We supply electrical gear to contractors who fit out shops, schools and small factories.
They need a floor-standing, ventilated dry-type transformer that turns a building's 480 V supply into 208Y/120 V.

1. Rating: 112.5 kVA, three-phase, 60 Hz, continuous. Delta input; star output with a neutral. Voltage ratio within 0.5%.
2. It must suit supplies from 5% above to 10% below 480 V, in steps of 2.5%, each within 0.5%. Changes are made with the power off.
3. At most 900 mm wide, 600 mm deep and 1,150 mm high over everything that sticks out. At most 500 kg.
4. Dry indoor rooms up to 40 °C, with no fan. Average winding rise is at most 115 K. The room can carry away 3 kW.
5. Impedance of 3 to 6%. It must survive a bolted short circuit on its output until the upstream breaker opens.
6. With the covers on, a 12 mm test finger must not reach live parts. Bare live metal stays 20 mm or more from the covers, even when someone leans on the front with 450 N.
7. Every cable connection and voltage setting is reached with only the front cover off.
8. Cables come in low through either side, in 3 in conduit (91 mm hole). Supply cables go up to 120 mm², load cables up to 300 mm². Load terminals take NEMA two-hole lugs: 14.3 mm holes, 44.45 mm apart. A stiff cable may push a load lug with 200 N.
9. It bolts down with half-inch anchors, can be lifted by crane, and keeps its hum out of the cabinet and floor.
10. Volume is 600 a year. This is a mid-priced product in a trade that compares prices.

We have sheet-metal, machining, winding, varnishing, welding and painting departments. Outside suppliers offer castings, mouldings, extrusions, core steel, insulation, cable and standard hardware.

## Design

**1. What the rating asks of the metal**

- Supply current is 112,500 / (√3 × 480) = 135.3 A. In delta, each high-voltage (HV) winding carries 135.3 / √3 = 78.1 A. Each low-voltage (LV) winding carries 312.3 A.
- I aim for 4.5% impedance, the middle of the range. A bolted fault then draws 312.3 / 0.045 = 6.9 kA, with a first peak of about 14 kA.
- That peak in 26 turns over 380 mm of height gives a field of about 1.2 T between the windings. The pressure is B²/2μ0, or about 0.57 MPa. It pushes the HV winding out and the LV winding in, and it governs the coil supports.

**2. Turns that land on every voltage step**

- The HV winding uses 104 turns at 480 V and the LV winding 26, exactly 4:1. A turn carries 480 / 104 = 4.6 V.
- Taps at 109, 107, 104, 101, 99, 96 and 94 turns cover 504 to 432 V. The worst error is 0.43%, at 94 turns.
- The core leg is 95 x 130 mm, with 416 sheets of 0.3 mm grain-oriented steel. Flux density is 4.615 / (4.44 × 60 × 0.01186 m²) = 1.46 T.

**3. Rectangular aluminium coils**

- Copper loses. The aluminium conductors weigh about 80 kg, and copper of equal resistance weighs twice that. In the same core the unit would reach about 510 kg, over the limit, and cost more.
- Round coils resist fault pressure better, but must clear the leg's 161 mm diagonal. With the same build they need a leg pitch of about 288 mm instead of 222. The unit grows to about 970 mm wide, over the limit, with some 24 kg more yoke steel.
- Rectangular coils fit, but their flat sides need support.
- The LV winding is foil, 380 x 0.7 mm: 312.3 / 266 = 1.17 A/mm². Its full height lets the current spread to match the HV winding.
- The HV winding is wire, 9.4 x 6.5 mm, in three layers: 78.1 / 61.1 = 1.28 A/mm². The thickness stiffens the flat sides.
- Four 10 mm ducts cool the front and rear of each coil. Only the duct between the windings runs all round. Taking the other three round the sides would widen the core by 120 mm.

**4. Holding the coils when a fault pushes**

- Dogbone sticks hold the ducts open. Wedges back the LV winding on the leg, and others brace coil against coil across the 10 mm gaps. Glass tape bands each coil.
- Each coil stands between eight glass-polyester blocks, each backed by a silicone pad 6 mm thick, squeezed by 1 mm. I estimate 900 N a pad, so four give 3.6 kN against an estimated end thrust of 3.2 kN. But a coil 0.4 mm short takes 0.2 mm off each squeeze and leaves about 2.9 kN. More squeeze or a stiffer pad must be worked out before release, with the silicone's set counted in.
- The pads also take up differences in coil height. Slots in the tie straps let the upper clamps come down 3 mm under the press before bolting.
- The clamps are 5 mm steel channels. Their M12 bolts pass beside the yoke, so no sheet is pierced.

**5. Terminals in front, not on top**

- From the top of a load terminal to the bottom of its lug is 254 mm. Stacked above the clamps, this would take the cabinet to about 1,220 mm. In front of the coils it costs only depth, so the core sits 45 mm behind the cabinet's middle.
- A 20 mm glass-polyester board carries seven aluminium terminals, 10 mm thick. Brackets hold its ends, and cleats tie it to two lead supports between the coils, which stiffen it against cable forces.
- Each line and load lug has two bolts, so tightening its screw cannot turn it.

**6. Taps without joints in the coil**

- Each tap is an eye bent out of the unbroken HV wire. A soldered or crimped tap would put a joint inside the varnished coil, where nobody can inspect it.
- Three 35 mm² copper jumpers join the coils in delta. They are rebolted to change voltage, which costs less than a switch for a setting that is seldom changed.
- The long jumper lies in forks on the lead supports; the short ones are tied to them.

**7. A cabinet that breathes but keeps fingers out**

- Air enters through 152 floor slots of 50 x 9 mm, 0.066 m² in all. It leaves through 252 such slots in a top screen, then under the lid.
- The open vents under the lid would pass a hand. The screen below them therefore does the guarding.
- Two hat-section stiffeners sit on the front panel, below and above the screws of the line and load lugs. The nearest screw, backed out, is 26 mm from the panel.

**8. Hum, earth and lifting**

- The clamps float on four chloroprene pads, with rubber bushes and washers round the bolts. No metal touches metal there, so a looped copper strap carries the earth across.
- Eyes on the four tie straps lift the unit: 430 × 9.81 / 4 = 1,055 N each. For a vertical pull that is 1,055 / (19 × 8) = 7 MPa at a strap's bolt hole, plus about 9 MPa of bending, as the eye stands 10 mm off the strap's middle line. Slings at 60°, the flattest allowed, add a sideways pull of 1,055 / tan 60° = 609 N, 70 mm above the bolt: about 37 MPa along the clamp and 38 MPa across it. If two slings take all, that makes at most 2 × 91 = 182 MPa, under S235's yield of 235 MPa.

**9. Making it at 600 a year**

- *Cabinet:* DC01 sheet and S235 bearers, bent on a brake and powder coated. Side panels and slotted screens are turret punched, for their knockouts and repeated slots; the rest is laser cut. This volume doesn't pay for press dies.
- *Clamps, feet, straps, brackets:* S235, laser cut, bent where needed and painted, with contact faces masked bare.
- *Core:* sheared, mitred sheets, laid in books shifted by 6 mm so that each bridges its neighbours' joints.
- *Coils:* wound on insulating tubes, then impregnated with the core.
- *Insulating supports:* sawn from pultruded or laminated stock; the board and lead supports are milled.
- *Leads and terminals:* aluminium 1350. Terminals are tinned on their contact pads.
- *Bought:* set-screw lugs, ground bar, ring terminals, cable, pins, rivets, clinch nuts, bolts and washers. Current joints get conical washers over heavy ones, to keep and spread pressure on the aluminium.

**10. Order of assembly**

1. Wind each coil, laying in leads, sticks and fillers as it grows. Cold weld the LV leads to the foil.
2. Lace the lower yoke and legs on the rear clamp. Fit the front clamp and feet, and stand the core up.
3. Set the lower blocks, lower the coils, drive the wedges and add the lead supports.
4. Lace the upper yoke. Add blocks, clamps, earth strip and straps; press down and bolt.
5. Bolt on the board with its terminals, then weld the leads to them. The laps take up coil scatter.
6. Mask, impregnate and bake. Fit the jumpers before the lugs, because the neutral's lug closes the mouth of a fork.
7. Weld, rivet and coat the frame. Lower the core and coils onto the pads, bolt down and earth.
8. Test, then fit the top screen, panels and lid.

**11. Check against the brief**

| Need | Verdict |
|---|---|
| Rating and ratio | Ratio met by turns, 4:1; continuous rating to be tested with the heat run |
| Voltage steps | Met: 504 to 432 V, within 0.43% |
| Size | Met: 775 x 507 x 1,020 mm over screw heads, of 900 x 600 x 1,150 mm |
| Mass | Met: 430 kg of 500 kg |
| Winding rise | To be tested; estimate 108 K |
| Heat to the room | To be tested; estimate 350 W core + 1,950 W windings and leads = 2.3 kW |
| Impedance | To be tested; estimate 4.5% |
| Short circuit | To be tested |
| Finger guard | Met: slots 9 mm, gaps round the top screen at most 10 mm, for a 12 mm finger |
| 20 mm to covers | 26 mm at rest; under 450 N to be tested, estimate 23 mm |
| Front access | Met for the seven line and load lugs, the bonding lug, the ground bar and all 21 taps |
| Conduit, cables, lug pattern | Met: 91 mm knockout each side; lugs for 250 and 600 kcmil (127 and 304 mm²); NEMA pads |
| 200 N on a load lug | To be tested; estimate 2 mm of movement |
| Anchors and lifting | Met: four 14 mm holes; four eyes, reached with the covers and top screen off |
| Hum | To be tested |
| Price | Not costed |

**Trade-offs I accept, and three points still open**

- The winding rise has only about 7 K in hand.
- Open: the squeeze or stiffness of the coil blocks' pads, as section 4 says.
- Open: the flat coil sides rely on well-bonded varnish and wire stiffness. Their bending under 0.57 MPa must be worked out before the short-circuit test, above all on the outermost sides, which no wedge braces.
- For the two lowest taps, coil 1's ring terminal must be turned the other way. On the four highest, its jumper has slack that must be dressed clear of the lugs.
- Welded leads make replacing a coil a workshop job.
- At 35% load, losses are about 350 + 0.1225 × 1,950 = 589 W, or 98.5% efficiency. Open: the US minimum is 98.74% with windings at 75 °C, where I get about 98.6%, a miss. Losses at that load must fall by about 40 W, through better core steel or more conductor, unless the buyer rules out US sales.

design.py (build123d, millimetres) builds the pieces and their assembly, and ends with product, the parts list, where each made piece names the folder of its shop programs. Its other words: bodies: what moves as one, the first standing still; joins: how the copies of a body hold; joints: a tree, each at 0 in the pose drawn; order: each copy with the way it comes from, and how far; show: about six seconds of the product at work; yearly: how many are made in a year; spec: the ratings, loads, sizes and flows of such a product; tools: tool points with their payload; harnesses: wires and cables with their ends, holds and runs, cut to length. Part 1 of 3:

FILE: design.py
"""Ventilated three-phase dry-type transformer: 112.5 kVA, 60 Hz, 480 V delta to 208Y/120 V."""

from math import ceil, cos, radians, sin, tan

from build123d import *


# Rating
VOLTS, HZ, LINE_AMPS, HV_AMPS, LV_AMPS = 480, 60, 135.3, 78.1, 312.3

# Enclosure. Steel is bent to an inside radius of one thickness.
WIDTH, DEPTH, HEIGHT = 762, 490, 1020
FRAME_T, COVER_T, PLATE_T = 2, 1.5, 5
CORNER_GAP = 0.5  # between flanges that meet
COVER_CORNER_R = 2
SIDE_FLANGE = 38
ANCHOR_D, ANCHOR_INSET, ANCHOR_Y = 14, 20, 200  # half-inch floor anchors
KNOCKOUT_D, KNOCKOUT_Y, KNOCKOUT_Z, KNOCKOUT_STEP = 91, -180, 225, 1  # for 3 in conduit, in the cool room below the windings and their taps
LID_W, LID_LIP, LID_PLAY = 774, 35, 0.5
PANEL_W, PANEL_BOTTOM, PANEL_TOP = 760, 150, 872
BAFFLE_W, BAFFLE_IN, BAFFLE_ANGLE = 683, 66, 45
RELIEF_W, RELIEF_DEPTH = 2, 3
STIFFENER_L, STIFFENER_W, STIFFENER_CROWN, STIFFENER_H, STIFFENER_Z = 680, 76, 40, 16, (420, 640)  # below and above the lugs
SCREW_X, SCREW_INSET, LID_SCREW_Z = 361, 14, 1000
SCREW_D, SCREW_L, SCREW_PITCH, SCREW_HOLE = 6, 12, 1, 8
NAMEPLATE_W, NAMEPLATE_H, NAMEPLATE_T, NAMEPLATE_R, NAMEPLATE_Z, NAMEPLATE_INSET = 144, 92, 0.5, 2, 761, 6
RAIL_L, RAIL_H, RAIL_FLANGE, RAIL_BOTTOM, RAIL_RIVET_Z = 753, 48, 25, 100, 120
BEARER_W, BEARER_H = 110, 43
FLOOR_LIP = 20  # the lips are sprung to the bearers for welding, which takes up the tolerance of the widths
SLOT_L, SLOT_W, SLOT_PITCH, SLOT_COUNT = 50, 9, (60, 18), (8, 19)  # too narrow for a finger
SCREEN_D, SCREEN_LIP, SCREEN_SCREW_Y = 474, 28, 170  # the top screen shuts off the room under the open vents
SCREEN_SLOT_PITCH, SCREEN_SLOT_COUNT, SCREEN_SLOT_Y = (60, 15), (12, 21), 60  # it is unpierced over leads and terminals
GROUND_Y, GROUND_BOLT_PITCH = -162, 86  # either bearer takes the ground bar, to suit the side of the conduit

LID_D = DEPTH + 2 * (LID_PLAY + COVER_T)
PANEL_SCREW_Z = (PANEL_BOTTOM + SCREW_INSET, (PANEL_BOTTOM + PANEL_TOP) / 2, PANEL_TOP - SCREW_INSET)
CLINCH_Z = (*PANEL_SCREW_Z, LID_SCREW_Z)
SCREEN_W, SCREEN_SCREW_Z = WIDTH - 2 * FRAME_T, PANEL_TOP - SCREW_INSET  # the free tops of the sides spring apart to let it in
NAMEPLATE_HOLES = [(i * (NAMEPLATE_W / 2 - NAMEPLATE_INSET), j * (NAMEPLATE_H / 2 - NAMEPLATE_INSET)) for i in (-1, 1) for j in (-1, 1)]
FLOOR_Z = RAIL_BOTTOM + FRAME_T
FLOOR_W = WIDTH - 2 * (FRAME_T + BEARER_W)
FLOOR_D = DEPTH - 2 * (3 * FRAME_T + CORNER_GAP)  # clear of the rails' bends
BEARER_X = (FLOOR_W + BEARER_W) / 2
BEARER_TOP = FLOOR_Z + BEARER_H

# Core: 416 mitred sheets of 0.3, 119 cm2 of net iron, 1.46 T at 4.6 V a turn
LEG_W, STACK, WINDOW_W, WINDOW_H = 95, 130, 127, 430
BOOKS, LAP_STEPS = 60, (-6, 0, 6)  # step lap: books of about seven sheets are shifted lengthwise in turn, so that each bridges its neighbours' mitres
CORE_Y = 45  # set back, to leave room for the cables in front
LINER_T = 2
CLAMP_L, CLAMP_H, CLAMP_FLANGE, CLAMP_SETBACK = 742, 90, 80, 25  # the flange reaches under both windings, set back from the leads
CLAMP_BOLT_X, CLAMP_BOLT_PITCH, FLANGE_HOLE_OUT, MOUNT_HOLE = 288, 36, 45, 23  # the bolts pass beside the yoke and take only 10 N m, or the clamps would bow
STRAP_X, STRAP_W, STRAP_T, STRAP_END = 356, 30, 8, 20
STRAP_TAKE_UP = 3  # a slot lets the upper clamps go so much lower while they are pressed onto the block pads, with 11 kN in all, and bolted
EYE_R, EYE_HOLE, EYE_RISE, EYE_FILLET = 25, 24, 70, 8  # lifting eye above the strap's upper bolt, for slings at 60 degrees or steeper
PAD_L, PAD_W, PAD_T, PAD_R, RUBBER_WASHER_T = 70, 50, 10, 3, 5
FOOT_W, FOOT_H, YOKE_PAD_W = 60, 30, 40  # one foot under each leg
EARTH_STRIP_W, EARTH_STRIP_T, EARTH_STRIP_R, EARTH_STRIP_END = 40, 0.5, 1.5, 17  # 20 mm2 of tinned copper
EARTH_STRIP_IN, EARTH_STRIP_LAP, EARTH_STRIP_PINCH = 13, 40, 0.08  # it lies between the sheets, so far behind the yoke's face and so deep
EARTH_STRAP_W, EARTH_STRAP_T, EARTH_STRAP_R, EARTH_STRAP_END = 45, 0.8, 12, 18  # 36 mm2 of soft copper
EARTH_LOOP_OUT, EARTH_LOOP_W, EARTH_LOOP_H, EARTH_STUD_OUT = 32, 60, 45, 124  # from the strap's bolt in the lower front clamp

LEG_PITCH = LEG_W + WINDOW_W
LEG_X = (-LEG_PITCH, 0, LEG_PITCH)
CORE_W, CORE_H = 2 * LEG_PITCH + LEG_W, WINDOW_H + 2 * LEG_W
CLAMP_Y = STACK / 2 + LINER_T  # the back of the web, from the core's middle plane
CLAMP_SPAN = WINDOW_H + 2 * CLAMP_SETBACK + CLAMP_H
YOKE_INSET = (CLAMP_SPAN + CLAMP_H - CORE_H) / 2  # from the clamps' outer flanges
LOWER_CLAMP_Z = BEARER_TOP + PAD_T + CLAMP_H / 2
UPPER_CLAMP_Z = LOWER_CLAMP_Z + CLAMP_SPAN
CORE_Z = LOWER_CLAMP_Z + CLAMP_SPAN / 2
MOUNT_Y = CLAMP_Y + FLANGE_HOLE_OUT
EARTH_STUD_DROP = BEARER_H + PAD_T + PLATE_T - FRAME_T  # from the clamp's flange to the floor screen
EARTH_X, EARTH_STRIP_X = -LEG_PITCH / 2, -LEG_PITCH  # the strip is next to the clamp bolts, where the clamps press hardest
EYE = (EYE_R - STRAP_W / 2, CLAMP_SPAN + EYE_RISE)  # from the strap's lower bolt

# Coils: 26 turns of aluminium foil 380 x 0.7 inside 109 turns of wrapped wire 9.4 x 6.5 in three layers.
LV_TURNS, LV_FOIL_T, HV_LAYERS, HV_WIRE = 26, 0.7, 3, (9.4, 6.5)
WINDING_HAND = "clockwise, seen from the lead end"  # foil and wire alike, from start to finish, so that their starts have the same polarity
WINDING_H, TUBE_H = 380, 426
MARGIN = 10  # the aramid layer insulation stands so far beyond the conductor at each end
TUBE_PLAY, TUBE_R, TUBE_T, BARRIER_T = 1.5, 3, 2, 2
LV_PACKS, HV_PACKS = (10.5, 10.5), (7, 14)  # the build inside and outside each winding's own duct
DUCT = 10
WRAP_T = 1  # resin-bonded glass tape, round each coil and on the LV leads
STICK_W, STICK_WAIST, STICK_HOLLOW_R, STICK_R, STICK_CROWN_R = 8, 5, 3, 1, 30  # dogbone section, crowned to lie in a coil's corner too
WEDGE_W, WEDGE_T, WEDGE_X, WEDGE_NOSE_ANGLE, SIDE_WEDGE_W = 20, 3, 30, 30, 110
BLOCK_L, BLOCK_T, BLOCK_X = 70, 20, 65
BLOCK_PAD_L, BLOCK_PAD_T, BLOCK_PAD_SQUEEZE = 60, 6, 1  # silicone of 40 Shore A, which then presses with about 900 N
PIN_D, PIN_L, PIN_WALL, PIN_CHAMFER, PIN_SLOT = 5, 24, 0.5, 1, 0.6  # spring pin ISO 13337, half of it in the block
PIN_DEPTH, DRILL_POINT, PIN_HOLE = 13, 1.5, 6  # of its hole in the block; the hole in pad and flange
TAP_TURNS, TAP_COLUMNS = (109, 107, 104, 101, 99, 96, 94), (0, -40, 40)  # from the bottom up: 504 to 432 V in steps of 2.5%, each within 0.5%
TAP_EYE, TAP_OUT, TAP_SLIT = 11, 22, 1  # the loop takes an M10 bolt so far from the winding's face; only aramid paper parts its legs
TAP_IN_USE = 2  # 104 turns, 480 V


def grown(ring, build):
    """A coil's outline (half width, reach to front and rear, corner radius) after one more build."""
    return tuple(size + build for size in ring)


def ducted(ring):
    """The outline over a row of sticks at front and rear. In the core's windows the turns lie close."""
    return ring[0], ring[1] + DUCT, ring[2]  # one arc from the last stick to the side


TUBE_IN = (LEG_W / 2 + TUBE_PLAY, STACK / 2 + WEDGE_T, TUBE_R)
TUBE_OUT = grown(TUBE_IN, TUBE_T)
LV_IN = ducted(TUBE_OUT)
LV_DUCT = grown(LV_IN, LV_PACKS[0])
LV_OUT = grown(ducted(LV_DUCT), LV_PACKS[1])
BARRIER_IN = grown(LV_OUT, DUCT)
HV_IN = grown(BARRIER_IN, BARRIER_T)
HV_DUCT = grown(HV_IN, HV_PACKS[0])
HV_OUT = grown(ducted(HV_DUCT), HV_PACKS[1])
PACKS = {"LV inner": (LV_IN, LV_DUCT), "LV outer": (ducted(LV_DUCT), LV_OUT), "HV inner": (HV_IN, HV_DUCT), "HV outer": (ducted(HV_DUCT), HV_OUT)}
COIL_OUT = grown(HV_OUT, WRAP_T)
PHASE_GAP = LEG_PITCH - 2 * COIL_OUT[0]
WINDING_TOP = CORE_Z + WINDING_H / 2
HV_TURNS, VOLTS_A_TURN = TAP_TURNS[0], VOLTS / TAP_TURNS[TAP_IN_USE]
TURN_ROWS = ceil(HV_TURNS / HV_LAYERS) + 1  # a layer climbs by one turn's width
TURN_PITCH = WINDING_H / TURN_ROWS
TAPS = [(TAP_COLUMNS[k % len(TAP_COLUMNS)], -HV_OUT[1], (HV_TURNS - turns + 0.5) * TURN_PITCH - WINDING_H / 2) for k, turns in enumerate(TAP_TURNS)]  # their roots
TAP_ROOT = 4 * HV_WIRE[1] + 3 * TAP_SLIT  # across both legs and their bends
COIL_H = WINDING_H + 2 * MARGIN
COIL_GAP = (CLAMP_SPAN - CLAMP_H - COIL_H) / 2  # from a coil's end to the clamp
BLOCK_H = COIL_GAP - BLOCK_PAD_T + BLOCK_PAD_SQUEEZE

# Each duct: the outline that its sticks lie on, their places in front, between the leads, and at the rear
DUCTS = {"core": (TUBE_OUT, (0, 42), (-42, 0, 42)), "lv": (LV_DUCT, (-42, 0, 42), (-42, 0, 42)),
         "main": (LV_OUT, (-28,), (0,)), "hv": (HV_DUCT, (-42, 0, 42), (-42, 0, 42))}
SIDE_STICKS, CORNER_STICKS = (-50, 0, 50), (20, 65)  # the main duct runs all round: places along each side, and degrees round each corner

# Leads and terminals. A reach is measured forward from the core's middle plane, x from the leg's axis, a rise from the top of the windings
LV_LEAD_W, LV_BAR_T, LV_BAR_R = 31, 6, 9  # width, thickness and inside radius
TERMINAL_T = 10  # thick enough to have a stiff cable forced into the lug
START_X, FINISH_X, HV_LEAD_X = -30.5, 13, 46.5
LEAD_RISE, LEAD_LAP, WELD_LAND = 19, 30, 6  # the laps take up the scatter of the coils in width and height
WRAP_REACH = 156  # the LV leads are taped where they cross the HV winding
NEUTRAL_RISE, NEUTRAL_H = 96, 40
BOARD_REACH, BOARD_T, BOARD_H, BOARD_DROP, BOARD_R = 185, 20, 52, 31, 3  # its edge keeps away from the heat of the laps' welds
BRACKET_IN, BRACKET_OUT, BRACKET_END = 15, 30, 20  # from the bolt in the clamp to the inner edge, the gusset and the rear end
BRACKET_TOE = 30
BOARD_BOLT_PITCH = 25  # two bolts keep the torque of the lug's screw off the lead; a spanner's jaw passes between their nuts
X_TERMINAL_W, X_TERMINAL_DX, X_HOLE_DROP, X_END = 40, -33.5, 51, 18
NEUTRAL_X = 123  # its nuts stand beside the lead support
NEMA_HOLE, NEMA_PITCH = 14.3, 44.45  # NEMA two-hole pad
H_TERMINAL_W, H_TERMINAL_DX, JUMPER_DROP, H_HOLE_DROP, H_END = 25, 52, 43, 81, 14
H_LUG_PITCH = 25.4  # two bolts at one inch, so that neither its screw nor its cable turns the lug
BAR_CORNER_R = 3
SUPPORT_REACH, SUPPORT_NOSE, SUPPORT_R = 195, (-180, 38), 6  # the lead support's nose stands out beyond the taps; heights from the coil's middle
TIE_DROP, TIE_HOLE, TIE_INSET = 65, 6, 9  # a short jumper is tied down the edge of each nose
FORK_REACH, FORK_H, FORK_SEAT_D, FORK_THROAT, FORK_LIP, FORK_R = 200, 28, 10, 8.5, 8, 3  # the long jumper is pushed into a fork atop each nose, in front of the taps' bolts
TENON_W, TENON_L, TENON_PLAY, SUPPORT_GAP = 30, 20, (3, 0.3), 10  # its tenons slide in the clamps, with play along and across them; its shoulders stay clear
CLEAT_LEG, CLEAT_T, CLEAT_HOLE_OUT, SUPPORT_ARM = 40, 8, 26, 172  # an angle joins the board to an arm of each lead support, which has that reach

PACKER_T = DUCT - LV_BAR_T
BOARD_L = 2 * (BEARER_X + BRACKET_IN)
TERMINAL_BOLT_DROPS = (-BOARD_BOLT_PITCH / 2, BOARD_BOLT_PITCH / 2)
BOARD_Z, BRACKET_Z = WINDING_TOP - BOARD_DROP, UPPER_CLAMP_Z - CLAMP_H / 2
TERMINAL_REACH = BOARD_REACH + BOARD_T
TERMINAL_Y = CORE_Y - TERMINAL_REACH
LEAD_TOP, NEUTRAL_TOP = LEAD_RISE + LV_BAR_T + LV_BAR_R + LEAD_LAP, NEUTRAL_RISE + NEUTRAL_H
X_TERMINAL_X = [x + X_TERMINAL_DX for x in LEG_X]
H_TERMINAL_X = [x + H_TERMINAL_DX for x in LEG_X]
CLEAT_BOLT_X = COIL_OUT[0] - CLEAT_HOLE_OUT
CLEAT_HOLES = [(BOARD_REACH - CLEAT_HOLE_OUT, BOARD_Z - CORE_Z - drop) for drop in TERMINAL_BOLT_DROPS]  # in the lead support
TIE_AT, FORK_AT = (SUPPORT_REACH - TIE_INSET, -TIE_DROP), (FORK_REACH, SUPPORT_NOSE[1] - FORK_H / 2)
NEUTRAL_L = 2 * (LEG_PITCH + WELD_LAND) + LV_LEAD_W
BONDING_X = -LEG_PITCH / 2 - FINISH_X  # from the middle of the neutral bar
NEMA_DROPS = (X_HOLE_DROP, X_HOLE_DROP + NEMA_PITCH)

# Bought connectors. A set screw: thread, pitch, length, key
LUGS = {
    "X lug": {"w": 35, "tang": 11, "end": 16, "holes": (0, NEMA_PITCH), "hole": NEMA_HOLE, "bolt": "Lug bolt",
              "barrel": (64, 102), "h": 40, "bore": 25, "bore_z": 16.5, "screw": (22, 2, 22, 12), "tip_z": 27, "travel": 10},
    "H lug": {"w": 25, "tang": 6, "end": 12, "holes": (0, H_LUG_PITCH), "hole": 8.4, "bolt": "H contact bolt",
              "barrel": (41, 66), "h": 29, "bore": 16, "bore_z": 11, "screw": (14, 1.5, 16, 8), "tip_z": 18, "travel": 7.5},
    "Bonding lug": {"w": 20, "tang": 5, "end": 11, "holes": (0,), "hole": 8.4, "bolt": "Contact bolt",
                    "barrel": (14, 32), "h": 23, "bore": 12, "bore_z": 8.5, "screw": (10, 1.5, 12, 5), "tip_z": 14, "travel": 4.5},
}
GROUND_BAR, GROUND_TIP_Z, GROUND_TRAVEL = (104, 22, 18), 11.5, 7.5  # the screws close on the supply's earth wire of 6 AWG
GROUND_WAYS, GROUND_WAY_PITCH, GROUND_BORE, GROUND_BORE_Z, GROUND_SCREW = 4, 16, 11, 7, (10, 1.5, 12, 5)
JUMPER_D = 10.1  # 35 mm2 in silicone
LONG_JUMPER, SHORT_JUMPER = (175, 226, 250), (170, 210)  # free lengths, from the terminal and from hold to hold; the last reaches every tap of its coil
CROSSING = 20  # a short jumper is led so far beside and behind a fork, where the long one keeps it off the lugs
RING_T, RING_TUBE, RING_BARREL = 2.4, 10.6, 15  # tube lugs for 35 mm2
RINGS = {"Ring terminal": {"stud": 8, "hole": 8.4, "w": 18, "palm": 11, "reach": 32},  # lug M8
         "Tap terminal": {"stud": 10, "hole": 10.5, "w": 19, "palm": 13, "reach": 34}}  # lug M10

# Standard fasteners, by thread
CLEARANCE = {6: 6.6, 8: 9, 10: 11, 12: 13.5}
HEXAGON = {6: (10, 4, 5.2), 8: (13, 5.3, 6.8), 10: (16, 6.4, 8.4), 12: (18, 7.5, 10.8)}  # ISO 4017, 4032: across flats, head, nut
WASHER = {6: (6.4, 12, 1.6), 8: (8.4, 16, 1.6), 10: (10.5, 20, 2), 12: (13, 24, 2.5)}  # ISO 7089: bore, outside, thickness
SPRING_WASHER = {6: (6.1, 11.8, 1.6), 8: (8.1, 14.8, 2), 10: (10.2, 18.1, 2.2), 12: (12.2, 21.1, 2.5)}  # DIN 127 B
CONICAL_WASHER = {8: (8.4, 18, 2), 10: (10.5, 23, 2.5), 12: (13, 29, 3)}  # DIN 6796, 2.6, 3.2 and 3.95 high when free; drawn flat
HEAVY_WASHER = {8: (8.4, 21, 4), 10: (10.5, 25, 4), 12: (13, 30, 6)}  # DIN 7349
TOOTHED_WASHER, WASHER_TEETH = (10.5, 18, 0.9), 10  # DIN 6797 A M10
LARGE_WASHER = (13, 37, 3)  # ISO 7093 M12
LOCK_COLLAR_D, LOCK_NUT_H = 16.9, 14.4  # ISO 7040 M12
STUD_D, STUD_L, STUD_PITCH, STUD_NECK, STUD_FLANGE_D, STUD_FLANGE_T, STUD_HOLE = 8, 20, 1.25, 2, 9, 1, 9.5  # ISO 13918 PT, and the hole that passes its flange
SCREW_FLATS, SCREW_HEAD_H, SCREW_FLANGE_D, SCREW_FLANGE_T = 10, 6.6, 14.2, 1.1  # the head of DIN 6921 M6
SCREW_SLOT_W, SCREW_SLOT_DEPTH = 1.6, 2.5
CLINCH_D, CLINCH_H, CLINCH_HOLE, CLINCH_SHANK = 11, 4, 8.7, 0.9  # self-clinching nut M6
RAIL_RIVET, PLATE_RIVET, RIVET_PLAY = (8, 2 * FRAME_T), (3, COVER_T + NAMEPLATE_T), 0.2  # diameter and grip
BOLTS = {"Clamp bolt": (12, 180), "Mount bolt": (12, 50), "Lug bolt": (12, 55), "Frame bolt": (10, 30), "Tap bolt": (10, 35),
         "Terminal bolt": (8, 45), "Board bolt": (8, 40), "H contact bolt": (8, 40), "Contact bolt": (8, 35), "Cleat bolt": (6, 40), "Support bolt": (6, 30)}
CURRENT_BOLTS = ("Lug bolt", "H contact bolt", "Contact bolt", "Tap bolt")  # tightened to 55, 18, 10 and 10 N m; bare aluminium is brushed under joint compound
WASHERS = {
    **{f"Washer M{d}": sizes for d, sizes in WASHER.items()},
    **{f"Spring washer M{d}": sizes for d, sizes in SPRING_WASHER.items()},
    **{f"Conical washer M{d}": sizes for d, sizes in CONICAL_WASHER.items()},
    **{f"Heavy washer M{d}": sizes for d, sizes in HEAVY_WASHER.items()},
    "Toothed lock washer": TOOTHED_WASHER, "Large washer": LARGE_WASHER,
}
THICKNESS = {**{piece: sizes[2] for piece, sizes in WASHERS.items()},
             "Vibration pad": PAD_T, "Mount bush": PLATE_T, "Rubber washer": RUBBER_WASHER_T}

STANDING = (Align.CENTER, Align.CENTER, Align.MIN)
HANGING = (Align.CENTER, Align.CENTER, Align.MAX)


def bent_section(middle, thickness, radius=None):
    """The section of a bent sheet or bar, from the corners of its middle line and its inside radius."""
    with BuildSketch() as section:
        with BuildLine():
            FilletPolyline(*middle, radius=(radius or thickness) + thickness / 2)
        trace(line_width=thickness)
    return section.sketch


def channel_section(width, flange, thickness):
    """A channel with the middle of its back at the origin and its flanges toward +x."""
    half = (width - thickness) / 2
    return bent_section([(flange, -half), (thickness / 2, -half), (thickness / 2, half), (flange, half)], thickness)


def make_bar(middle, width, thickness, radius):
    """A flat bar bent along the (y, z) corners of its middle line."""
    with BuildPart() as bar:
        with BuildSketch(Plane.YZ):
            add(bent_section(middle, thickness, radius))
        extrude(amount=width / 2, both=True)
    return bar.part


def coil_outline(ring):
    half_width, reach, radius = ring
    with BuildSketch() as outline:
        RectangleRounded(2 * half_width, 2 * reach, radius)
    return outline.sketch


# Enclosure

def make_left_side_panel():
    """Origin: on the floor, in the middle of the outer face. Flanges and foot point to +x."""
    bend = 2 * FRAME_T
    top = HEIGHT - COVER_T
    web = DEPTH - 2 * (bend + CORNER_GAP)
    with BuildPart() as side:
        extrude(channel_section(DEPTH, SIDE_FLANGE, FRAME_T), top, dir=(0, 0, 1))
        with BuildSketch(Plane.YZ):  # the flanges stop under the lid's bends
            with Locations((-DEPTH / 2, top), (DEPTH / 2, top)):
                Rectangle(DEPTH - web, 4 * COVER_T)
        extrude(amount=SIDE_FLANGE, mode=Mode.SUBTRACT)
        with BuildSketch(Plane.YZ):  # room for the foot's bend, with a relief at each corner
            Rectangle(DEPTH, 2 * bend)
            with GridLocations(DEPTH, 0, 2, 1):
                Rectangle(DEPTH - web, 2 * (bend + FRAME_T))
        extrude(amount=bend + FRAME_T, mode=Mode.SUBTRACT)
        with BuildSketch(Plane.XZ):  # foot
            add(bent_section([(FRAME_T / 2, 2 * bend), (FRAME_T / 2, FRAME_T / 2), (SIDE_FLANGE, FRAME_T / 2)], FRAME_T))
        extrude(amount=web / 2, both=True)
        with Locations((ANCHOR_INSET, -ANCHOR_Y), (ANCHOR_INSET, ANCHOR_Y)):
            Hole(ANCHOR_D / 2, bend)
        with Locations(Plane.XZ):
            with Locations(*[(WIDTH / 2 - SCREW_X, z) for z in CLINCH_Z]):
                Hole(CLINCH_HOLE / 2)
            with Locations((WIDTH / 2 - SCREW_X, RAIL_RIVET_Z)):
                Hole((RAIL_RIVET[0] + RIVET_PLAY) / 2)
        with Locations(Plane.YZ):
            with Locations((-SCREEN_SCREW_Y, SCREEN_SCREW_Z), (SCREEN_SCREW_Y, SCREEN_SCREW_Z)):
                Hole(SCREW_HOLE / 2)
        with Locations(Plane((0, KNOCKOUT_Y, KNOCKOUT_Z), z_dir=(1, 0, 0))):
            Cylinder(KNOCKOUT_D / 2, FRAME_T + KNOCKOUT_STEP, align=STANDING)
            Hole(KNOCKOUT_D / 2, KNOCKOUT_STEP)
    return side.part


def make_right_side_panel():
    with BuildPart() as side:
        add(make_left_side_panel())
        mirror(about=Plane.YZ, mode=Mode.REPLACE)
    return side.part


def make_rail():
    """Origin: the middle of the outer face. The flanges point to +y."""
    with BuildPart() as rail:
        with BuildSketch(Plane.YZ):
            add(channel_section(RAIL_H, RAIL_FLANGE, FRAME_T))
        extrude(amount=RAIL_L / 2, both=True)
        with Locations(Plane.XZ):
            with Locations(*[(x, RAIL_RIVET_Z - RAIL_BOTTOM - RAIL_H / 2) for x in (-SCREW_X, SCREW_X)]):
                Hole((RAIL_RIVET[0] + RIVET_PLAY) / 2)
    return rail.part


def make_bearer():
    """Origin: the middle of the top face."""
    with BuildPart() as bearer:
        with BuildSketch(Plane.XZ):
            add(channel_section(BEARER_W, BEARER_H, PLATE_T), rotation=-90)
        extrude(amount=FLOOR_D / 2, both=True)
        with Locations((0, CORE_Y - MOUNT_Y), (0, CORE_Y + MOUNT_Y)):
            Hole(CLEARANCE[12] / 2)
        with Locations((0, GROUND_Y - GROUND_BOLT_PITCH / 2), (0, GROUND_Y + GROUND_BOLT_PITCH / 2)):
            Hole(CLEARANCE[8] / 2)
    return bearer.part


def make_floor_screen():
    """Origin: the middle of the underside."""
    with BuildPart() as screen:
        with BuildSketch(Plane.XZ):
            add(channel_section(FLOOR_W, FLOOR_LIP, FRAME_T), rotation=90)
        extrude(amount=FLOOR_D / 2, both=True)
        with BuildSketch():
            with GridLocations(*SLOT_PITCH, *SLOT_COUNT):
                SlotOverall(SLOT_L, SLOT_W)
        extrude(amount=FRAME_T, mode=Mode.SUBTRACT)
    return screen.part


def make_top_screen():
    """Keeps hands and dropped things from the live parts. Origin: the middle of the top face."""
    with BuildPart() as screen:
        with BuildSketch(Plane.XZ):
            add(channel_section(SCREEN_W, SCREEN_LIP, COVER_T), rotation=-90)
        extrude(amount=SCREEN_D / 2 - 2 * (COVER_T + CORNER_GAP), both=True)
        with BuildSketch(Plane.YZ):  # the front and rear lips end short of the panels' nuts
            add(channel_section(SCREEN_D, SCREEN_LIP, COVER_T), rotation=-90)
        extrude(amount=SCREW_X - CLINCH_D, both=True)
        with Locations(Plane.YZ):
            with Locations((-SCREEN_SCREW_Y, -SCREW_INSET), (SCREEN_SCREW_Y, -SCREW_INSET)):
                Hole(CLINCH_HOLE / 2)
        with BuildSketch():
            with Locations((0, SCREEN_SLOT_Y)):
                with GridLocations(*SCREEN_SLOT_PITCH, *SCREEN_SLOT_COUNT):
                    SlotOverall(SLOT_L, SLOT_W)
        extrude(amount=-COVER_T, mode=Mode.SUBTRACT)
    return screen.part


def make_rear_panel():
    """Origin: the middle of the lower edge, on the inner face. The baffle leans to +y."""
    height, middle = PANEL_TOP - PANEL_BOTTOM, -COVER_T / 2
    tip = (middle + BAFFLE_IN, height + BAFFLE_IN * tan(radians(BAFFLE_ANGLE)))
    with BuildPart() as panel:
        with BuildSketch(Plane.YZ):
            add(bent_section([(middle, 0), (middle, height), tip], COVER_T))
        extrude(amount=BAFFLE_W / 2, both=True)
        with BuildSketch(Plane.XZ):  # the margins that lie on the side flanges
            with GridLocations((PANEL_W + BAFFLE_W) / 2, 0, 2, 1):
                Rectangle((PANEL_W - BAFFLE_W) / 2, height, align=(Align.CENTER, Align.MIN))
        extrude(amount=COVER_T)
        corners = panel.edges().filter_by(lambda edge: edge.length < 2 * COVER_T)
        fillet(corners.group_by(Axis.X)[0] + corners.group_by(Axis.X)[-1] + corners.group_by(Axis.Z)[-1], COVER_CORNER_R)
        with BuildSketch(Plane.XZ):
            with Locations(*[(way * (BAFFLE_W + RELIEF_W) / 2, height) for way in (-1, 1)]):  # bend reliefs
                SlotOverall(2 * RELIEF_DEPTH, RELIEF_W, rotation=90)
            with Locations(*[(x, z - PANEL_BOTTOM) for x in (-SCREW_X, SCREW_X) for z in PANEL_SCREW_Z]):
                Circle(SCREW_HOLE / 2)
        extrude(amount=2 * COVER_T, both=True, mode=Mode.SUBTRACT)
    return panel.part


def make_front_panel():
    """The rear panel, with holes for the nameplate's rivets."""
    with BuildPart() as panel:
        add(make_rear_panel())
        with Locations(Plane.XZ):
            with Locations(*[(x, NAMEPLATE_Z - PANEL_BOTTOM + z) for x, z in NAMEPLATE_HOLES]):
                Hole((PLATE_RIVET[0] + RIVET_PLAY) / 2)
    return panel.part


def make_panel_stiffener():
    """A hat section that keeps the front panel off the lugs when it is leaned on. Origin: its middle, on the panel's inner face."""
    brim, wall = STIFFENER_W / 2, (STIFFENER_CROWN - COVER_T) / 2
    low, high = COVER_T / 2, STIFFENER_H - COVER_T / 2
    return make_bar([(low, -brim), (low, -wall), (high, -wall), (high, wall), (low, wall), (low, brim)], STIFFENER_L, COVER_T, COVER_T)


def make_lid():
    """Origin: the middle of the top face. The front and rear lips cover the ends of the side lips."""
    relief = 2 * COVER_T + 2 * CORNER_GAP  # each top corner is notched where two bends meet
    with BuildPart() as lid:
        with BuildSketch(Plane.YZ):
            add(channel_section(LID_D, LID_LIP, COVER_T), rotation=-90)
        extrude(amount=LID_W / 2 - relief, both=True)
        with BuildSketch(Plane.XZ):
            add(channel_section(LID_W, LID_LIP, COVER_T), rotation=-90)
        extrude(amount=LID_D / 2 - relief, both=True)
        with BuildSketch(Plane.XY.offset(-LID_LIP)):  # the lips run on to the corners
            with GridLocations(0, LID_D - COVER_T, 1, 2):
                Rectangle(LID_W, COVER_T)
            with GridLocations(LID_W - COVER_T, 0, 2, 1):
                Rectangle(COVER_T, LID_D - 2 * (COVER_T + CORNER_GAP))
        extrude(amount=LID_LIP - relief)
        corners = lid.edges().filter_by(Axis.Y).filter_by(lambda edge: edge.length < relief).group_by(Axis.X)
        fillet([edge for edge in corners[0] + corners[-1] if abs(edge.center().Y) > LID_D / 2 - COVER_T], COVER_CORNER_R)
        with Locations(Plane.XZ):
            with Locations((-SCREW_X, LID_SCREW_Z - HEIGHT), (SCREW_X, LID_SCREW_Z - HEIGHT)):
                Hole(SCREW_HOLE / 2)
    return lid.part


def make_nameplate():
    with BuildPart() as plate:
        with BuildSketch():
            RectangleRounded(NAMEPLATE_W, NAMEPLATE_H, NAMEPLATE_R)
        extrude(amount=NAMEPLATE_T)
        with Locations(*NAMEPLATE_HOLES):
            Hole((PLATE_RIVET[0] + RIVET_PLAY) / 2)
    return plate.part


# Core and clamping. The sheets lie square to y; each stack has its origin in its middle.

def make_stack(sheet):
    """Books of sheets, whose corners follow from the step of the lap."""
    book = STACK / BOOKS
    with BuildPart() as stack:
        for first, shift in enumerate(LAP_STEPS):
            with BuildSketch(*[Plane.XZ.offset(k * book - STACK / 2) for k in range(first, BOOKS, len(LAP_STEPS))]):
                Polygon(*sheet(shift), align=None)
        extrude(amount=book)
    return stack.part


def make_yoke():
    """As the lower yoke: mitred at both ends, with a vee for the centre leg."""
    half, end = LEG_W / 2, CORE_W / 2
    corners = [(-end, -half), (end, -half), (end - LEG_W, half), (half, half), (0, 0), (-half, half), (LEG_W - end, half)]
    return make_stack(lambda shift: [(x + shift, z) for x, z in corners])


def make_earthed_yoke():
    """The upper yoke, lying as the lower one. Two of its sheets are scraped bare and parted for the earth strip."""
    with BuildPart() as yoke:
        add(make_yoke())
        with BuildSketch(Plane.XZ.offset(EARTH_STRIP_IN - STACK / 2)):  # no sheet is cut: they bow round the strip, which so takes the clamps' pressure first
            with Locations((EARTH_STRIP_X, -LEG_W / 2)):
                add(earth_strip_tongue())
        extrude(amount=(EARTH_STRIP_T - EARTH_STRIP_PINCH) / 2, both=True, mode=Mode.SUBTRACT)
    return yoke.part


def make_outer_leg():
    """As the left leg."""
    half = LEG_W / 2
    corners = [(-half, -CORE_H / 2), (half, -WINDOW_H / 2), (half, WINDOW_H / 2), (-half, CORE_H / 2)]
    return make_stack(lambda shift: [(x, z - shift) for x, z in corners])


def make_centre_leg():
    """Its points are sheared off centre, to follow the yokes' vees."""
    half, end = LEG_W / 2, WINDOW_H / 2
    return make_stack(lambda shift: [(shift, -end - half), (half, -end - shift), (half, end - shift), (-shift, end + half), (-half, end + shift), (-half, shift - end)])


def make_core_clamp():
    """As the lower front clamp. Origin: the middle of the web's back; the flanges point to -y."""
    with BuildPart() as clamp:
        with BuildSketch(Plane.YZ):
            add(channel_section(CLAMP_H, CLAMP_FLANGE, PLATE_T), rotation=180)
        extrude(amount=CLAMP_L / 2, both=True)
        with Locations(Plane.XZ):
            with GridLocations(2 * CLAMP_BOLT_X, CLAMP_BOLT_PITCH, 2, 2):
                Hole(CLEARANCE[12] / 2)
            with GridLocations(2 * STRAP_X, 0, 2, 1):
                Hole(CLEARANCE[10] / 2)
        with Locations((0, -FLANGE_HOLE_OUT, -CLAMP_H / 2)):  # outer flange: mounts, then feet and earthing
            with GridLocations(2 * BEARER_X, 0, 2, 1):
                Hole(MOUNT_HOLE / 2, 2 * PLATE_T)
            with GridLocations(LEG_PITCH / 2, 0, 2 * len(LEG_X) - 1, 1):
                Hole(CLEARANCE[10] / 2, 2 * PLATE_T)
        with Locations((0, -FLANGE_HOLE_OUT, CLAMP_H / 2)):  # flange next to the coils: board brackets, the blocks' pins, the lead supports' tenons
            with GridLocations(2 * BEARER_X, 0, 2, 1):
                Hole(CLEARANCE[10] / 2, 2 * PLATE_T)
            with GridLocations(LEG_PITCH, 0, len(LEG_X), 1):
                with GridLocations(2 * BLOCK_X, 0, 2, 1):
                    Hole(PIN_HOLE / 2, 2 * PLATE_T)
            with GridLocations(LEG_PITCH, 0, 2, 1):
                Box(PHASE_GAP + TENON_PLAY[0], TENON_W + TENON_PLAY[1], PLATE_T, align=HANGING, mode=Mode.SUBTRACT)
    return clamp.part


def make_core_foot():
    """Joins the lower clamps under a leg and carries the core. Origin: the middle of the top face."""
    with BuildPart() as foot:
        with BuildSketch(Plane.XZ):
            add(channel_section(FOOT_W, FOOT_H, PLATE_T), rotation=-90)
        extrude(amount=CLAMP_Y + CLAMP_FLANGE, both=True)
        with GridLocations(0, 2 * MOUNT_Y, 1, 2):
            Hole(CLEARANCE[10] / 2)
    return foot.part


def make_yoke_pad():
    """Keeps the edges of the sheets off the foot, which would short them."""
    with BuildPart() as pad:
        Box(YOKE_PAD_W, STACK, YOKE_INSET, align=STANDING)
    return pad.part


def make_clamp_liner():
    """Covers one face of a yoke."""
    with BuildPart() as liner:
        Box(CORE_W, LEG_W, LINER_T, align=STANDING)
    return liner.part


def make_tie_strap():
    """Origin: the lower bolt hole. The lifting eye stands over the inner edge, toward +x."""
    edge, flare = STRAP_W / 2, 2 * EYE_R - STRAP_W
    with BuildPart() as strap:
        with BuildSketch() as outline:
            Polygon((-edge, -STRAP_END), (edge, -STRAP_END), (edge, EYE[1] - 2 * flare), (edge + flare, EYE[1] - flare / 2), (edge + flare, EYE[1]), (-edge, EYE[1]), align=None)
            fillet(outline.vertices().sort_by(Axis.Y)[:4], EYE_FILLET)
            with Locations(EYE):
                Circle(EYE_R)
            with Locations((0, CLAMP_SPAN - STRAP_TAKE_UP / 2)):
                SlotCenterToCenter(STRAP_TAKE_UP, CLEARANCE[10], rotation=90, mode=Mode.SUBTRACT)
        extrude(amount=STRAP_T)
        Hole(CLEARANCE[10] / 2)
        with Locations(EYE):
            Hole(EYE_HOLE / 2)
    return strap.part


def earth_strip_tongue():
    """What lies between the sheets, from the yoke's edge inward. Its end follows the yoke's mitre."""
    half = EARTH_STRIP_W / 2
    with BuildSketch() as tongue:
        Polygon((-half, 0), (half, 0), (half, EARTH_STRIP_LAP + half), (-half, EARTH_STRIP_LAP - half), align=None)
        fillet(tongue.vertices().sort_by(Axis.Y)[2:], BAR_CORNER_R)
    return tongue.sketch


def make_core_earth_strip():
    """Pushed down between the upper yoke's sheets before they are clamped, and bolted on top of the front clamp. Origin: where it leaves the yoke."""
    level, bolt = YOKE_INSET + EARTH_STRIP_T / 2, EARTH_STRIP_IN + LINER_T + FLANGE_HOLE_OUT
    with BuildPart() as strip:
        add(make_bar([(0, 0), (0, level), (-bolt - EARTH_STRIP_END, level)], EARTH_STRIP_W, EARTH_STRIP_T, EARTH_STRIP_R))
        with BuildSketch(Plane.XZ.reverse()):
            add(earth_strip_tongue())
        extrude(amount=EARTH_STRIP_T / 2, both=True)
        fillet(strip.edges().filter_by(Axis.Z).group_by(Axis.Y)[0], BAR_CORNER_R)
        with Locations((0, -bolt)):
            Hole(CLEARANCE[10] / 2)
    return strip.part


def make_earth_strap():
    """Bridges the rubber pads; its loop lets the core float on them. Origin: its bolt hole, on the lower front clamp's flange."""
    flange, floor = EARTH_STRAP_T / 2, EARTH_STRAP_T / 2 - EARTH_STUD_DROP
    rise, fall = -EARTH_LOOP_OUT, -EARTH_LOOP_OUT - EARTH_LOOP_W
    middle = [(EARTH_STRAP_END, flange), (rise, flange), (rise, EARTH_LOOP_H), (fall, EARTH_LOOP_H), (fall, floor), (-EARTH_STUD_OUT - EARTH_STRAP_END, floor)]
    with BuildPart() as strap:
        add(make_bar(middle, EARTH_STRAP_W, EARTH_STRAP_T, EARTH_STRAP_R))
        corners = strap.edges().filter_by(Axis.Z).group_by(Axis.Y)
        fillet(corners[0] + corners[-1], BAR_CORNER_R)
        Hole(CLEARANCE[10] / 2)
        with Locations((0, -EARTH_STUD_OUT)):
            Hole(STUD_HOLE / 2)
    return strap.part


def make_vibration_pad():
    with BuildPart() as pad:
        with BuildSketch():
            RectangleRounded(PAD_L, PAD_W, PAD_R)
        extrude(amount=PAD_T)
        Hole(CLEARANCE[12] / 2)
    return pad.part


def make_rubber_washer():
    with BuildPart() as washer:
        Cylinder(LARGE_WASHER[1] / 2, RUBBER_WASHER_T, align=STANDING)
        Hole(LARGE_WASHER[0] / 2)
    return washer.part


def make_mount_bush():
    """Lies in the clamp's flange and keeps it off the mount's bolt, which would carry the hum to the enclosure."""
    with BuildPart() as bush:
        Cylinder(MOUNT_HOLE / 2, PLATE_T, align=STANDING)
        Hole(LARGE_WASHER[0] / 2)
    return bush.part


# Coils. Each winding is one unbroken foil or wire. Its inner and outer pack are drawn apart, as a row of sticks is laid between them;
# the conductor runs on from one into the other where they touch, at the coil's side.
# Tube, packs, end fillers, barrier and outer wrap have their origins in their middles, on the axis of the leg.

def make_sleeve(inside, outside, height):
    with BuildPart() as sleeve:
        with BuildSketch():
            add(coil_outline(outside))
            add(coil_outline(inside), mode=Mode.SUBTRACT)
        extrude(amount=height / 2, both=True)
    return sleeve.part


def make_winding_tube():
    return make_sleeve(TUBE_IN, TUBE_OUT, TUBE_H)


def make_lv_inner_winding():
    return make_sleeve(*PACKS["LV inner"], WINDING_H)  # in each pack, conductor and layer insulation are one solid


def make_lv_outer_winding():
    return make_sleeve(*PACKS["LV outer"], WINDING_H)


def make_barrier():
    return make_sleeve(BARRIER_IN, HV_IN, COIL_H)


def make_tap_loop():
    """The wire itself, bent round a pin as its turn is wound and squeezed shut behind it, so that the lug lies on a whole ring.
    It keeps its paper but on the faces that the bolt clamps, which are filed flat. Origin: the middle of its root, on the winding's face."""
    width, thick = HV_WIRE
    with BuildSketch() as opening:
        Rectangle(TAP_SLIT, TAP_OUT, align=(Align.CENTER, Align.MAX))
        with Locations((0, -TAP_OUT)):
            Circle(TAP_EYE / 2)
        fillet(opening.vertices().group_by(Axis.Y)[-2], 2 * thick)
    with BuildPart() as loop:
        with BuildSketch() as outline:
            Rectangle(TAP_ROOT, thick, align=(Align.CENTER, Align.MIN))
            Rectangle(TAP_SLIT + 2 * thick, TAP_OUT, align=(Align.CENTER, Align.MAX))
            with Locations((0, -TAP_OUT)):
                Circle(TAP_EYE / 2 + thick)
            fillet(outline.vertices().filter_by_position(Axis.X, -thick - TAP_SLIT, thick + TAP_SLIT), thick)
            add(opening.sketch, mode=Mode.SUBTRACT)
        extrude(amount=width / 2, both=True)
    return loop.part


def make_hv_inner_winding():
    """The first layer. The start of the wire is led out to the terminal in its own paper, so the coil holds no joint."""
    with BuildPart() as winding:
        add(make_sleeve(*PACKS["HV inner"], WINDING_H))
        lead = make_lead(HV_IN[1], *HV_WIRE, inside=HV_WIRE[0])
        with Locations((HV_LEAD_X, 0, WINDING_H / 2)):  # without its edgewise bend out of the first turn
            add(lead)
    return winding.part


def make_hv_outer_winding():
    """The second and third layer, with the taps. The end of the wire is the lowest loop."""
    with BuildPart() as winding:
        add(make_sleeve(*PACKS["HV outer"], WINDING_H))
        loop = make_tap_loop()
        with Locations(*TAPS):
            add(loop)
    return winding.part


def make_outer_wrap():
    """Glass tape, wound on under tension and led round the tap loops. It bands the turns against a short circuit and holds the loops' roots."""
    with BuildPart() as wrap:
        add(make_sleeve(HV_OUT, COIL_OUT, COIL_H))
        with Locations(*TAPS):
            Box(TAP_ROOT, 2 * WRAP_T, HV_WIRE[0], mode=Mode.SUBTRACT)
    return wrap.part


def make_filler(pack):
    """The margin of the layer insulation, packed solid with aramid strip: it keeps the end turns in place and the blocks off the conductor."""
    return make_sleeve(*PACKS[pack], MARGIN)


def make_lv_inner_filler():
    return make_filler("LV inner")


def make_lv_outer_filler():
    return make_filler("LV outer")


def make_hv_inner_filler():
    """Its strip ends a wire's width short, for the lead at the top and the step into the next layer at the bottom."""
    with BuildPart() as filler:
        add(make_filler("HV inner"))
        with Locations((HV_LEAD_X, -HV_IN[1])):
            Box(HV_WIRE[0], 2 * HV_WIRE[1], MARGIN, mode=Mode.SUBTRACT)
    return filler.part


def make_hv_outer_filler():
    return make_filler("HV outer")


def make_lead_packer():
    """Fills the duct beside an LV lead, so that the coil grips the bar and the foil doesn't carry it. Origin: its middle."""
    with BuildPart() as packer:
        Box(LV_LEAD_W, PACKER_T, COIL_H)
    return packer.part


def make_duct_stick():
    """Origin: the middle of its foot. It spans the duct along y."""
    with BuildPart() as stick:
        with BuildSketch() as section:
            Rectangle(STICK_W, 2 * DUCT, align=(Align.CENTER, Align.MIN))
            with Locations((0, DUCT - STICK_CROWN_R)):
                Circle(STICK_CROWN_R, mode=Mode.INTERSECT)
            fillet(section.vertices(), STICK_R)
            with Locations((0, DUCT / 2)):
                with GridLocations(STICK_WAIST + 2 * STICK_HOLLOW_R, 0, 2, 1):
                    Circle(STICK_HOLLOW_R, mode=Mode.SUBTRACT)
        extrude(amount=COIL_H / 2, both=True)
    return stick.part


def make_wedge(width, thickness):
    """Picked to suit its gap and driven in nose first, with its flat side at z = 0."""
    half, nose = TUBE_H / 2, thickness / tan(radians(WEDGE_NOSE_ANGLE))
    with BuildPart() as wedge:
        with BuildSketch(Plane.YZ):
            Polygon((-half, 0), (half, 0), (half, thickness), (nose - half, thickness), align=None)
        extrude(amount=width / 2, both=True)
    return wedge.part


def make_coil_wedge():
    """Between leg and tube, at front and rear."""
    return make_wedge(WEDGE_W, WEDGE_T)


def make_side_wedge():
    """Between leg and tube, behind a flat side of the LV winding."""
    return make_wedge(SIDE_WEDGE_W, TUBE_PLAY)


def make_phase_wedge():
    """Between two coils, in line with their side sticks, so that the flat sides brace each other."""
    return make_wedge(WEDGE_W, PHASE_GAP)


def make_coil_block():
    """Bears on every layer of both windings. Origin: the mouth of its pin's hole; z points to the coil."""
    with BuildPart() as block:
        Box(BLOCK_L, BLOCK_T, BLOCK_H, align=STANDING)
        Cylinder(PIN_D / 2, PIN_DEPTH, align=STANDING, mode=Mode.SUBTRACT)
        with Locations((0, 0, PIN_DEPTH)):
            Cone(PIN_D / 2, 0, DRILL_POINT, align=STANDING, mode=Mode.SUBTRACT)
    return block.part


def make_block_pad():
    """Between block and clamp, drawn at its free thickness. It keeps a short coil pressed beside a long one. Origin: on the block."""
    with BuildPart() as pad:
        with BuildSketch():
            RectangleRounded(BLOCK_PAD_L, BLOCK_T, PAD_R)
        extrude(amount=BLOCK_PAD_T)
        Hole(PIN_HOLE / 2)
    return pad.part


def support_outline():
    (low, high), length = SUPPORT_NOSE, CLAMP_SPAN - CLAMP_H - 2 * SUPPORT_GAP
    with BuildSketch() as outline:
        with Locations((MOUNT_Y, 0)):
            Rectangle(BLOCK_L, length)
            Rectangle(TENON_W, length + 2 * TENON_L)
        with Locations((MOUNT_Y, low)):
            Rectangle(SUPPORT_REACH - MOUNT_Y, high - low, align=Align.MIN)
        with Locations((MOUNT_Y, BOARD_Z - CORE_Z)):
            Rectangle(SUPPORT_ARM - MOUNT_Y, BOARD_H, align=(Align.MIN, Align.CENTER))
        with Locations((MOUNT_Y, FORK_AT[1])):
            Rectangle(FORK_REACH + FORK_LIP - MOUNT_Y, FORK_H, align=(Align.MIN, Align.CENTER))
        fillet(outline.vertices(), SUPPORT_R)
        with Locations(FORK_AT):
            Circle(FORK_SEAT_D / 2, mode=Mode.SUBTRACT)
            Rectangle(FORK_LIP, FORK_THROAT, align=(Align.MIN, Align.CENTER), mode=Mode.SUBTRACT)
        fillet(outline.vertices(Select.LAST), FORK_R)
    return outline.sketch

def make_lead_support():
    """Stands in the gap between two coils, backs the terminal board and carries the jumpers. It takes no load from clamp to clamp.
    x is the reach, y the height from the coil's middle."""
    with BuildPart() as support:
        extrude(support_outline(), PHASE_GAP)
        with Locations(TIE_AT):
            Hole(TIE_HOLE / 2)
        with Locations(*CLEAT_HOLES):
            Hole(CLEARANCE[6] / 2)
    return support.part


# Leads. Their origins lie in the core's middle plane, level with the top of the windings.

def make_lead(reach, width, thickness, inside=WINDING_H, face=TERMINAL_REACH, top=LEAD_TOP):
    """Rises out of the coil with its back at that reach, crosses it, and turns up behind the face that it is welded to."""
    half = thickness / 2
    root, level, end = -reach - half, LEAD_RISE + half, half - face
    return make_bar([(root, -inside), (root, level), (end, level), (end, top)], width, thickness, LV_BAR_R)


def make_lv_start_lead():
    """Runs the whole width of the foil's inner end, and ends behind its X terminal."""
    return make_lead(LV_IN[1] - LV_BAR_T, LV_LEAD_W, LV_BAR_T)


def make_lv_finish_lead():
    """Runs the whole width of the foil's outer end, and ends behind the neutral bar."""
    return make_lead(LV_OUT[1], LV_LEAD_W, LV_BAR_T, face=TERMINAL_REACH - LV_BAR_T, top=NEUTRAL_TOP - WELD_LAND)


def make_lead_wrap(reach):
    """The tape on the level run of an LV lead whose front rises at that reach. Origin: the middle of its outer end; z runs back to the bend."""
    with BuildPart() as wrap:
        with BuildSketch():
            RectangleRounded(LV_LEAD_W + 2 * WRAP_T, LV_BAR_T + 2 * WRAP_T, WRAP_T)
            Rectangle(LV_LEAD_W, LV_BAR_T, mode=Mode.SUBTRACT)
        extrude(amount=WRAP_REACH - reach - LV_BAR_R)
    return wrap.part


def make_start_lead_wrap():
    return make_lead_wrap(LV_IN[1])


def make_finish_lead_wrap():
    return make_lead_wrap(LV_OUT[1] + LV_BAR_T)


def make_neutral_bar():
    with BuildPart() as bar:
        with BuildSketch(Plane.YZ):
            Rectangle(LV_BAR_T, NEUTRAL_H)
        extrude(amount=NEUTRAL_L / 2, both=True)
        with Locations(Plane.XZ):
            with Locations((BONDING_X, 0)):
                Hole(CLEARANCE[8] / 2)
    return bar.part


# Terminals. Their origins lie on the board's face, between the bolts that hold them.

def make_terminal(width, rise, drops, hole, end):
    """A flat bar that stands up to a rise, pierced for the board's bolts and at each drop."""
    with BuildPart() as terminal:
        with BuildSketch(Plane.XZ):
            with Locations((0, BOARD_DROP + rise)):
                RectangleRounded(width, BOARD_DROP + rise + drops[-1] + end, BAR_CORNER_R, align=(Align.CENTER, Align.MAX))
        extrude(amount=TERMINAL_T)
        with Locations(Plane.XZ):
            with Locations(*[(0, -drop) for drop in TERMINAL_BOLT_DROPS]):
                Hole(CLEARANCE[8] / 2)
            with Locations(*[(0, -drop) for drop in drops]):
                Hole(hole / 2)
    return terminal.part


def make_x_terminal():
    return make_terminal(X_TERMINAL_W, LEAD_TOP + WELD_LAND, NEMA_DROPS, NEMA_HOLE, X_END)


def make_h_terminal():
    return make_terminal(H_TERMINAL_W, LEAD_TOP + WELD_LAND, (JUMPER_DROP, H_HOLE_DROP, H_HOLE_DROP + H_LUG_PITCH), CLEARANCE[8], H_END)


def make_neutral_terminal():
    return make_terminal(X_TERMINAL_W, NEUTRAL_TOP - WELD_LAND, NEMA_DROPS, NEMA_HOLE, X_END)


def make_terminal_board():
    """Origin: the middle of its back."""
    with BuildPart() as board:
        with BuildSketch():
            RectangleRounded(BOARD_L, BOARD_H, BOARD_R)
        extrude(amount=BOARD_T)
        with Locations(*[(x, -drop) for x in (*X_TERMINAL_X, NEUTRAL_X, *H_TERMINAL_X) for drop in TERMINAL_BOLT_DROPS]):
            Hole(CLEARANCE[8] / 2)
        with GridLocations(2 * BEARER_X, BOARD_BOLT_PITCH, 2, 2):
            Hole(CLEARANCE[8] / 2)
        with GridLocations(2 * CLEAT_BOLT_X, BOARD_BOLT_PITCH, 2, 2):
            Hole(CLEARANCE[6] / 2)
    return board.part


def make_board_cleat():
    """A length of glass polyester angle, through which a cable's force passes from the board to a lead support. Origin: the middle of its heel."""
    with BuildPart() as cleat:
        with BuildSketch():
            Rectangle(CLEAT_LEG, CLEAT_T, align=Align.MIN)
            Rectangle(CLEAT_T, CLEAT_LEG, align=Align.MIN)
        extrude(amount=BOARD_H / 2, both=True)
        with Locations(Plane.XZ, Plane.YZ):
            with Locations(*[(CLEAT_HOLE_OUT, drop) for drop in TERMINAL_BOLT_DROPS]):
                Hole(CLEARANCE[6] / 2)
    return cleat.part


def make_right_board_bracket():
    """A gusset with one flange under the upper clamp and one behind the board. Origin: the upper flange's hole, on the clamp."""
    half, relief = PLATE_T / 2, 2 * (PLATE_T + CORNER_GAP)
    gusset, front, bottom = BRACKET_OUT - half, MOUNT_Y - BOARD_REACH, BOARD_Z - BOARD_H / 2 - BRACKET_Z
    with BuildPart() as bracket:
        with BuildSketch(Plane.YZ.offset(gusset)):
            Polygon((BRACKET_END, -relief), (front + relief, -relief), (front + relief, bottom), (front + BRACKET_TOE, bottom), (BRACKET_END, -BRACKET_TOE), align=None)
        extrude(amount=half, both=True)
        with BuildSketch(Plane.XZ.offset(-BRACKET_END)):
            add(bent_section([(-BRACKET_IN, -half), (gusset, -half), (gusset, -BRACKET_TOE)], PLATE_T))
        extrude(amount=BRACKET_END - front - relief, dir=(0, -1, 0))
        with BuildSketch(Plane.XY.offset(bottom)):
            add(bent_section([(-BRACKET_IN, front + half), (gusset, front + half), (gusset, front + BRACKET_TOE)], PLATE_T))
        extrude(amount=-bottom - relief, dir=(0, 0, 1))
        Hole(CLEARANCE[10] / 2)
        with Locations(Plane.XZ):
            with Locations((0, BOARD_Z - BRACKET_Z)):
                with GridLocations(0, BOARD_BOLT_PITCH, 1, 2):
                    Hole(CLEARANCE[8] / 2)
    return bracket.part


def make_left_board_bracket():
    with BuildPart() as bracket:
        add(make_right_board_bracket())
        mirror(about=Plane.YZ, mode=Mode.REPLACE)
    return bracket.part


# Bought parts

def make_lug(lug):
    """A set-screw lug on z = 0. Origin: its first bolt hole; the cable enters from -y."""
    start, end = lug["barrel"]
    with BuildPart() as body:
        with BuildSketch(Plane.YZ) as section:
            Polygon((-end, 0), (lug["end"], 0), (lug["end"], lug["tang"]), (-start, lug["tang"]), (-start, lug["h"]), (-end, lug["h"]), align=None)
            fillet(section.vertices(), 1)
        extrude(amount=lug["w"] / 2, both=True)
        with Locations(*[(0, -drop) for drop in lug["holes"]]):
            Hole(lug["hole"] / 2)
        with BuildSketch(Plane.XZ.offset(start)):
            with Locations((0, lug["bore_z"])):
                Circle(lug["bore"] / 2)
        extrude(amount=end - start, mode=Mode.SUBTRACT)
        with Locations((0, -(start + end) / 2, lug["h"])):
            Hole(lug["screw"][0] / 2, lug["h"] - lug["tip_z"] + lug["travel"] + lug["screw"][1] / 2)
    return body.part


def make_ground_bar():
    with BuildPart() as bar:
        Box(*GROUND_BAR, align=STANDING)
        fillet(bar.edges().filter_by(Axis.X), 1)
        with GridLocations(GROUND_BOLT_PITCH, 0, 2, 1):
            Hole(CLEARANCE[8] / 2)
        with Locations(Plane.XZ):
            with Locations((0, GROUND_BORE_Z)):
                with GridLocations(GROUND_WAY_PITCH, 0, GROUND_WAYS, 1):
                    Hole(GROUND_BORE / 2)
        with Locations((0, 0, GROUND_BAR[2])):
            with GridLocations(GROUND_WAY_PITCH, 0, GROUND_WAYS, 1):
                Hole(GROUND_SCREW[0] / 2, GROUND_BAR[2] - GROUND_BORE_Z)
    return bar.part
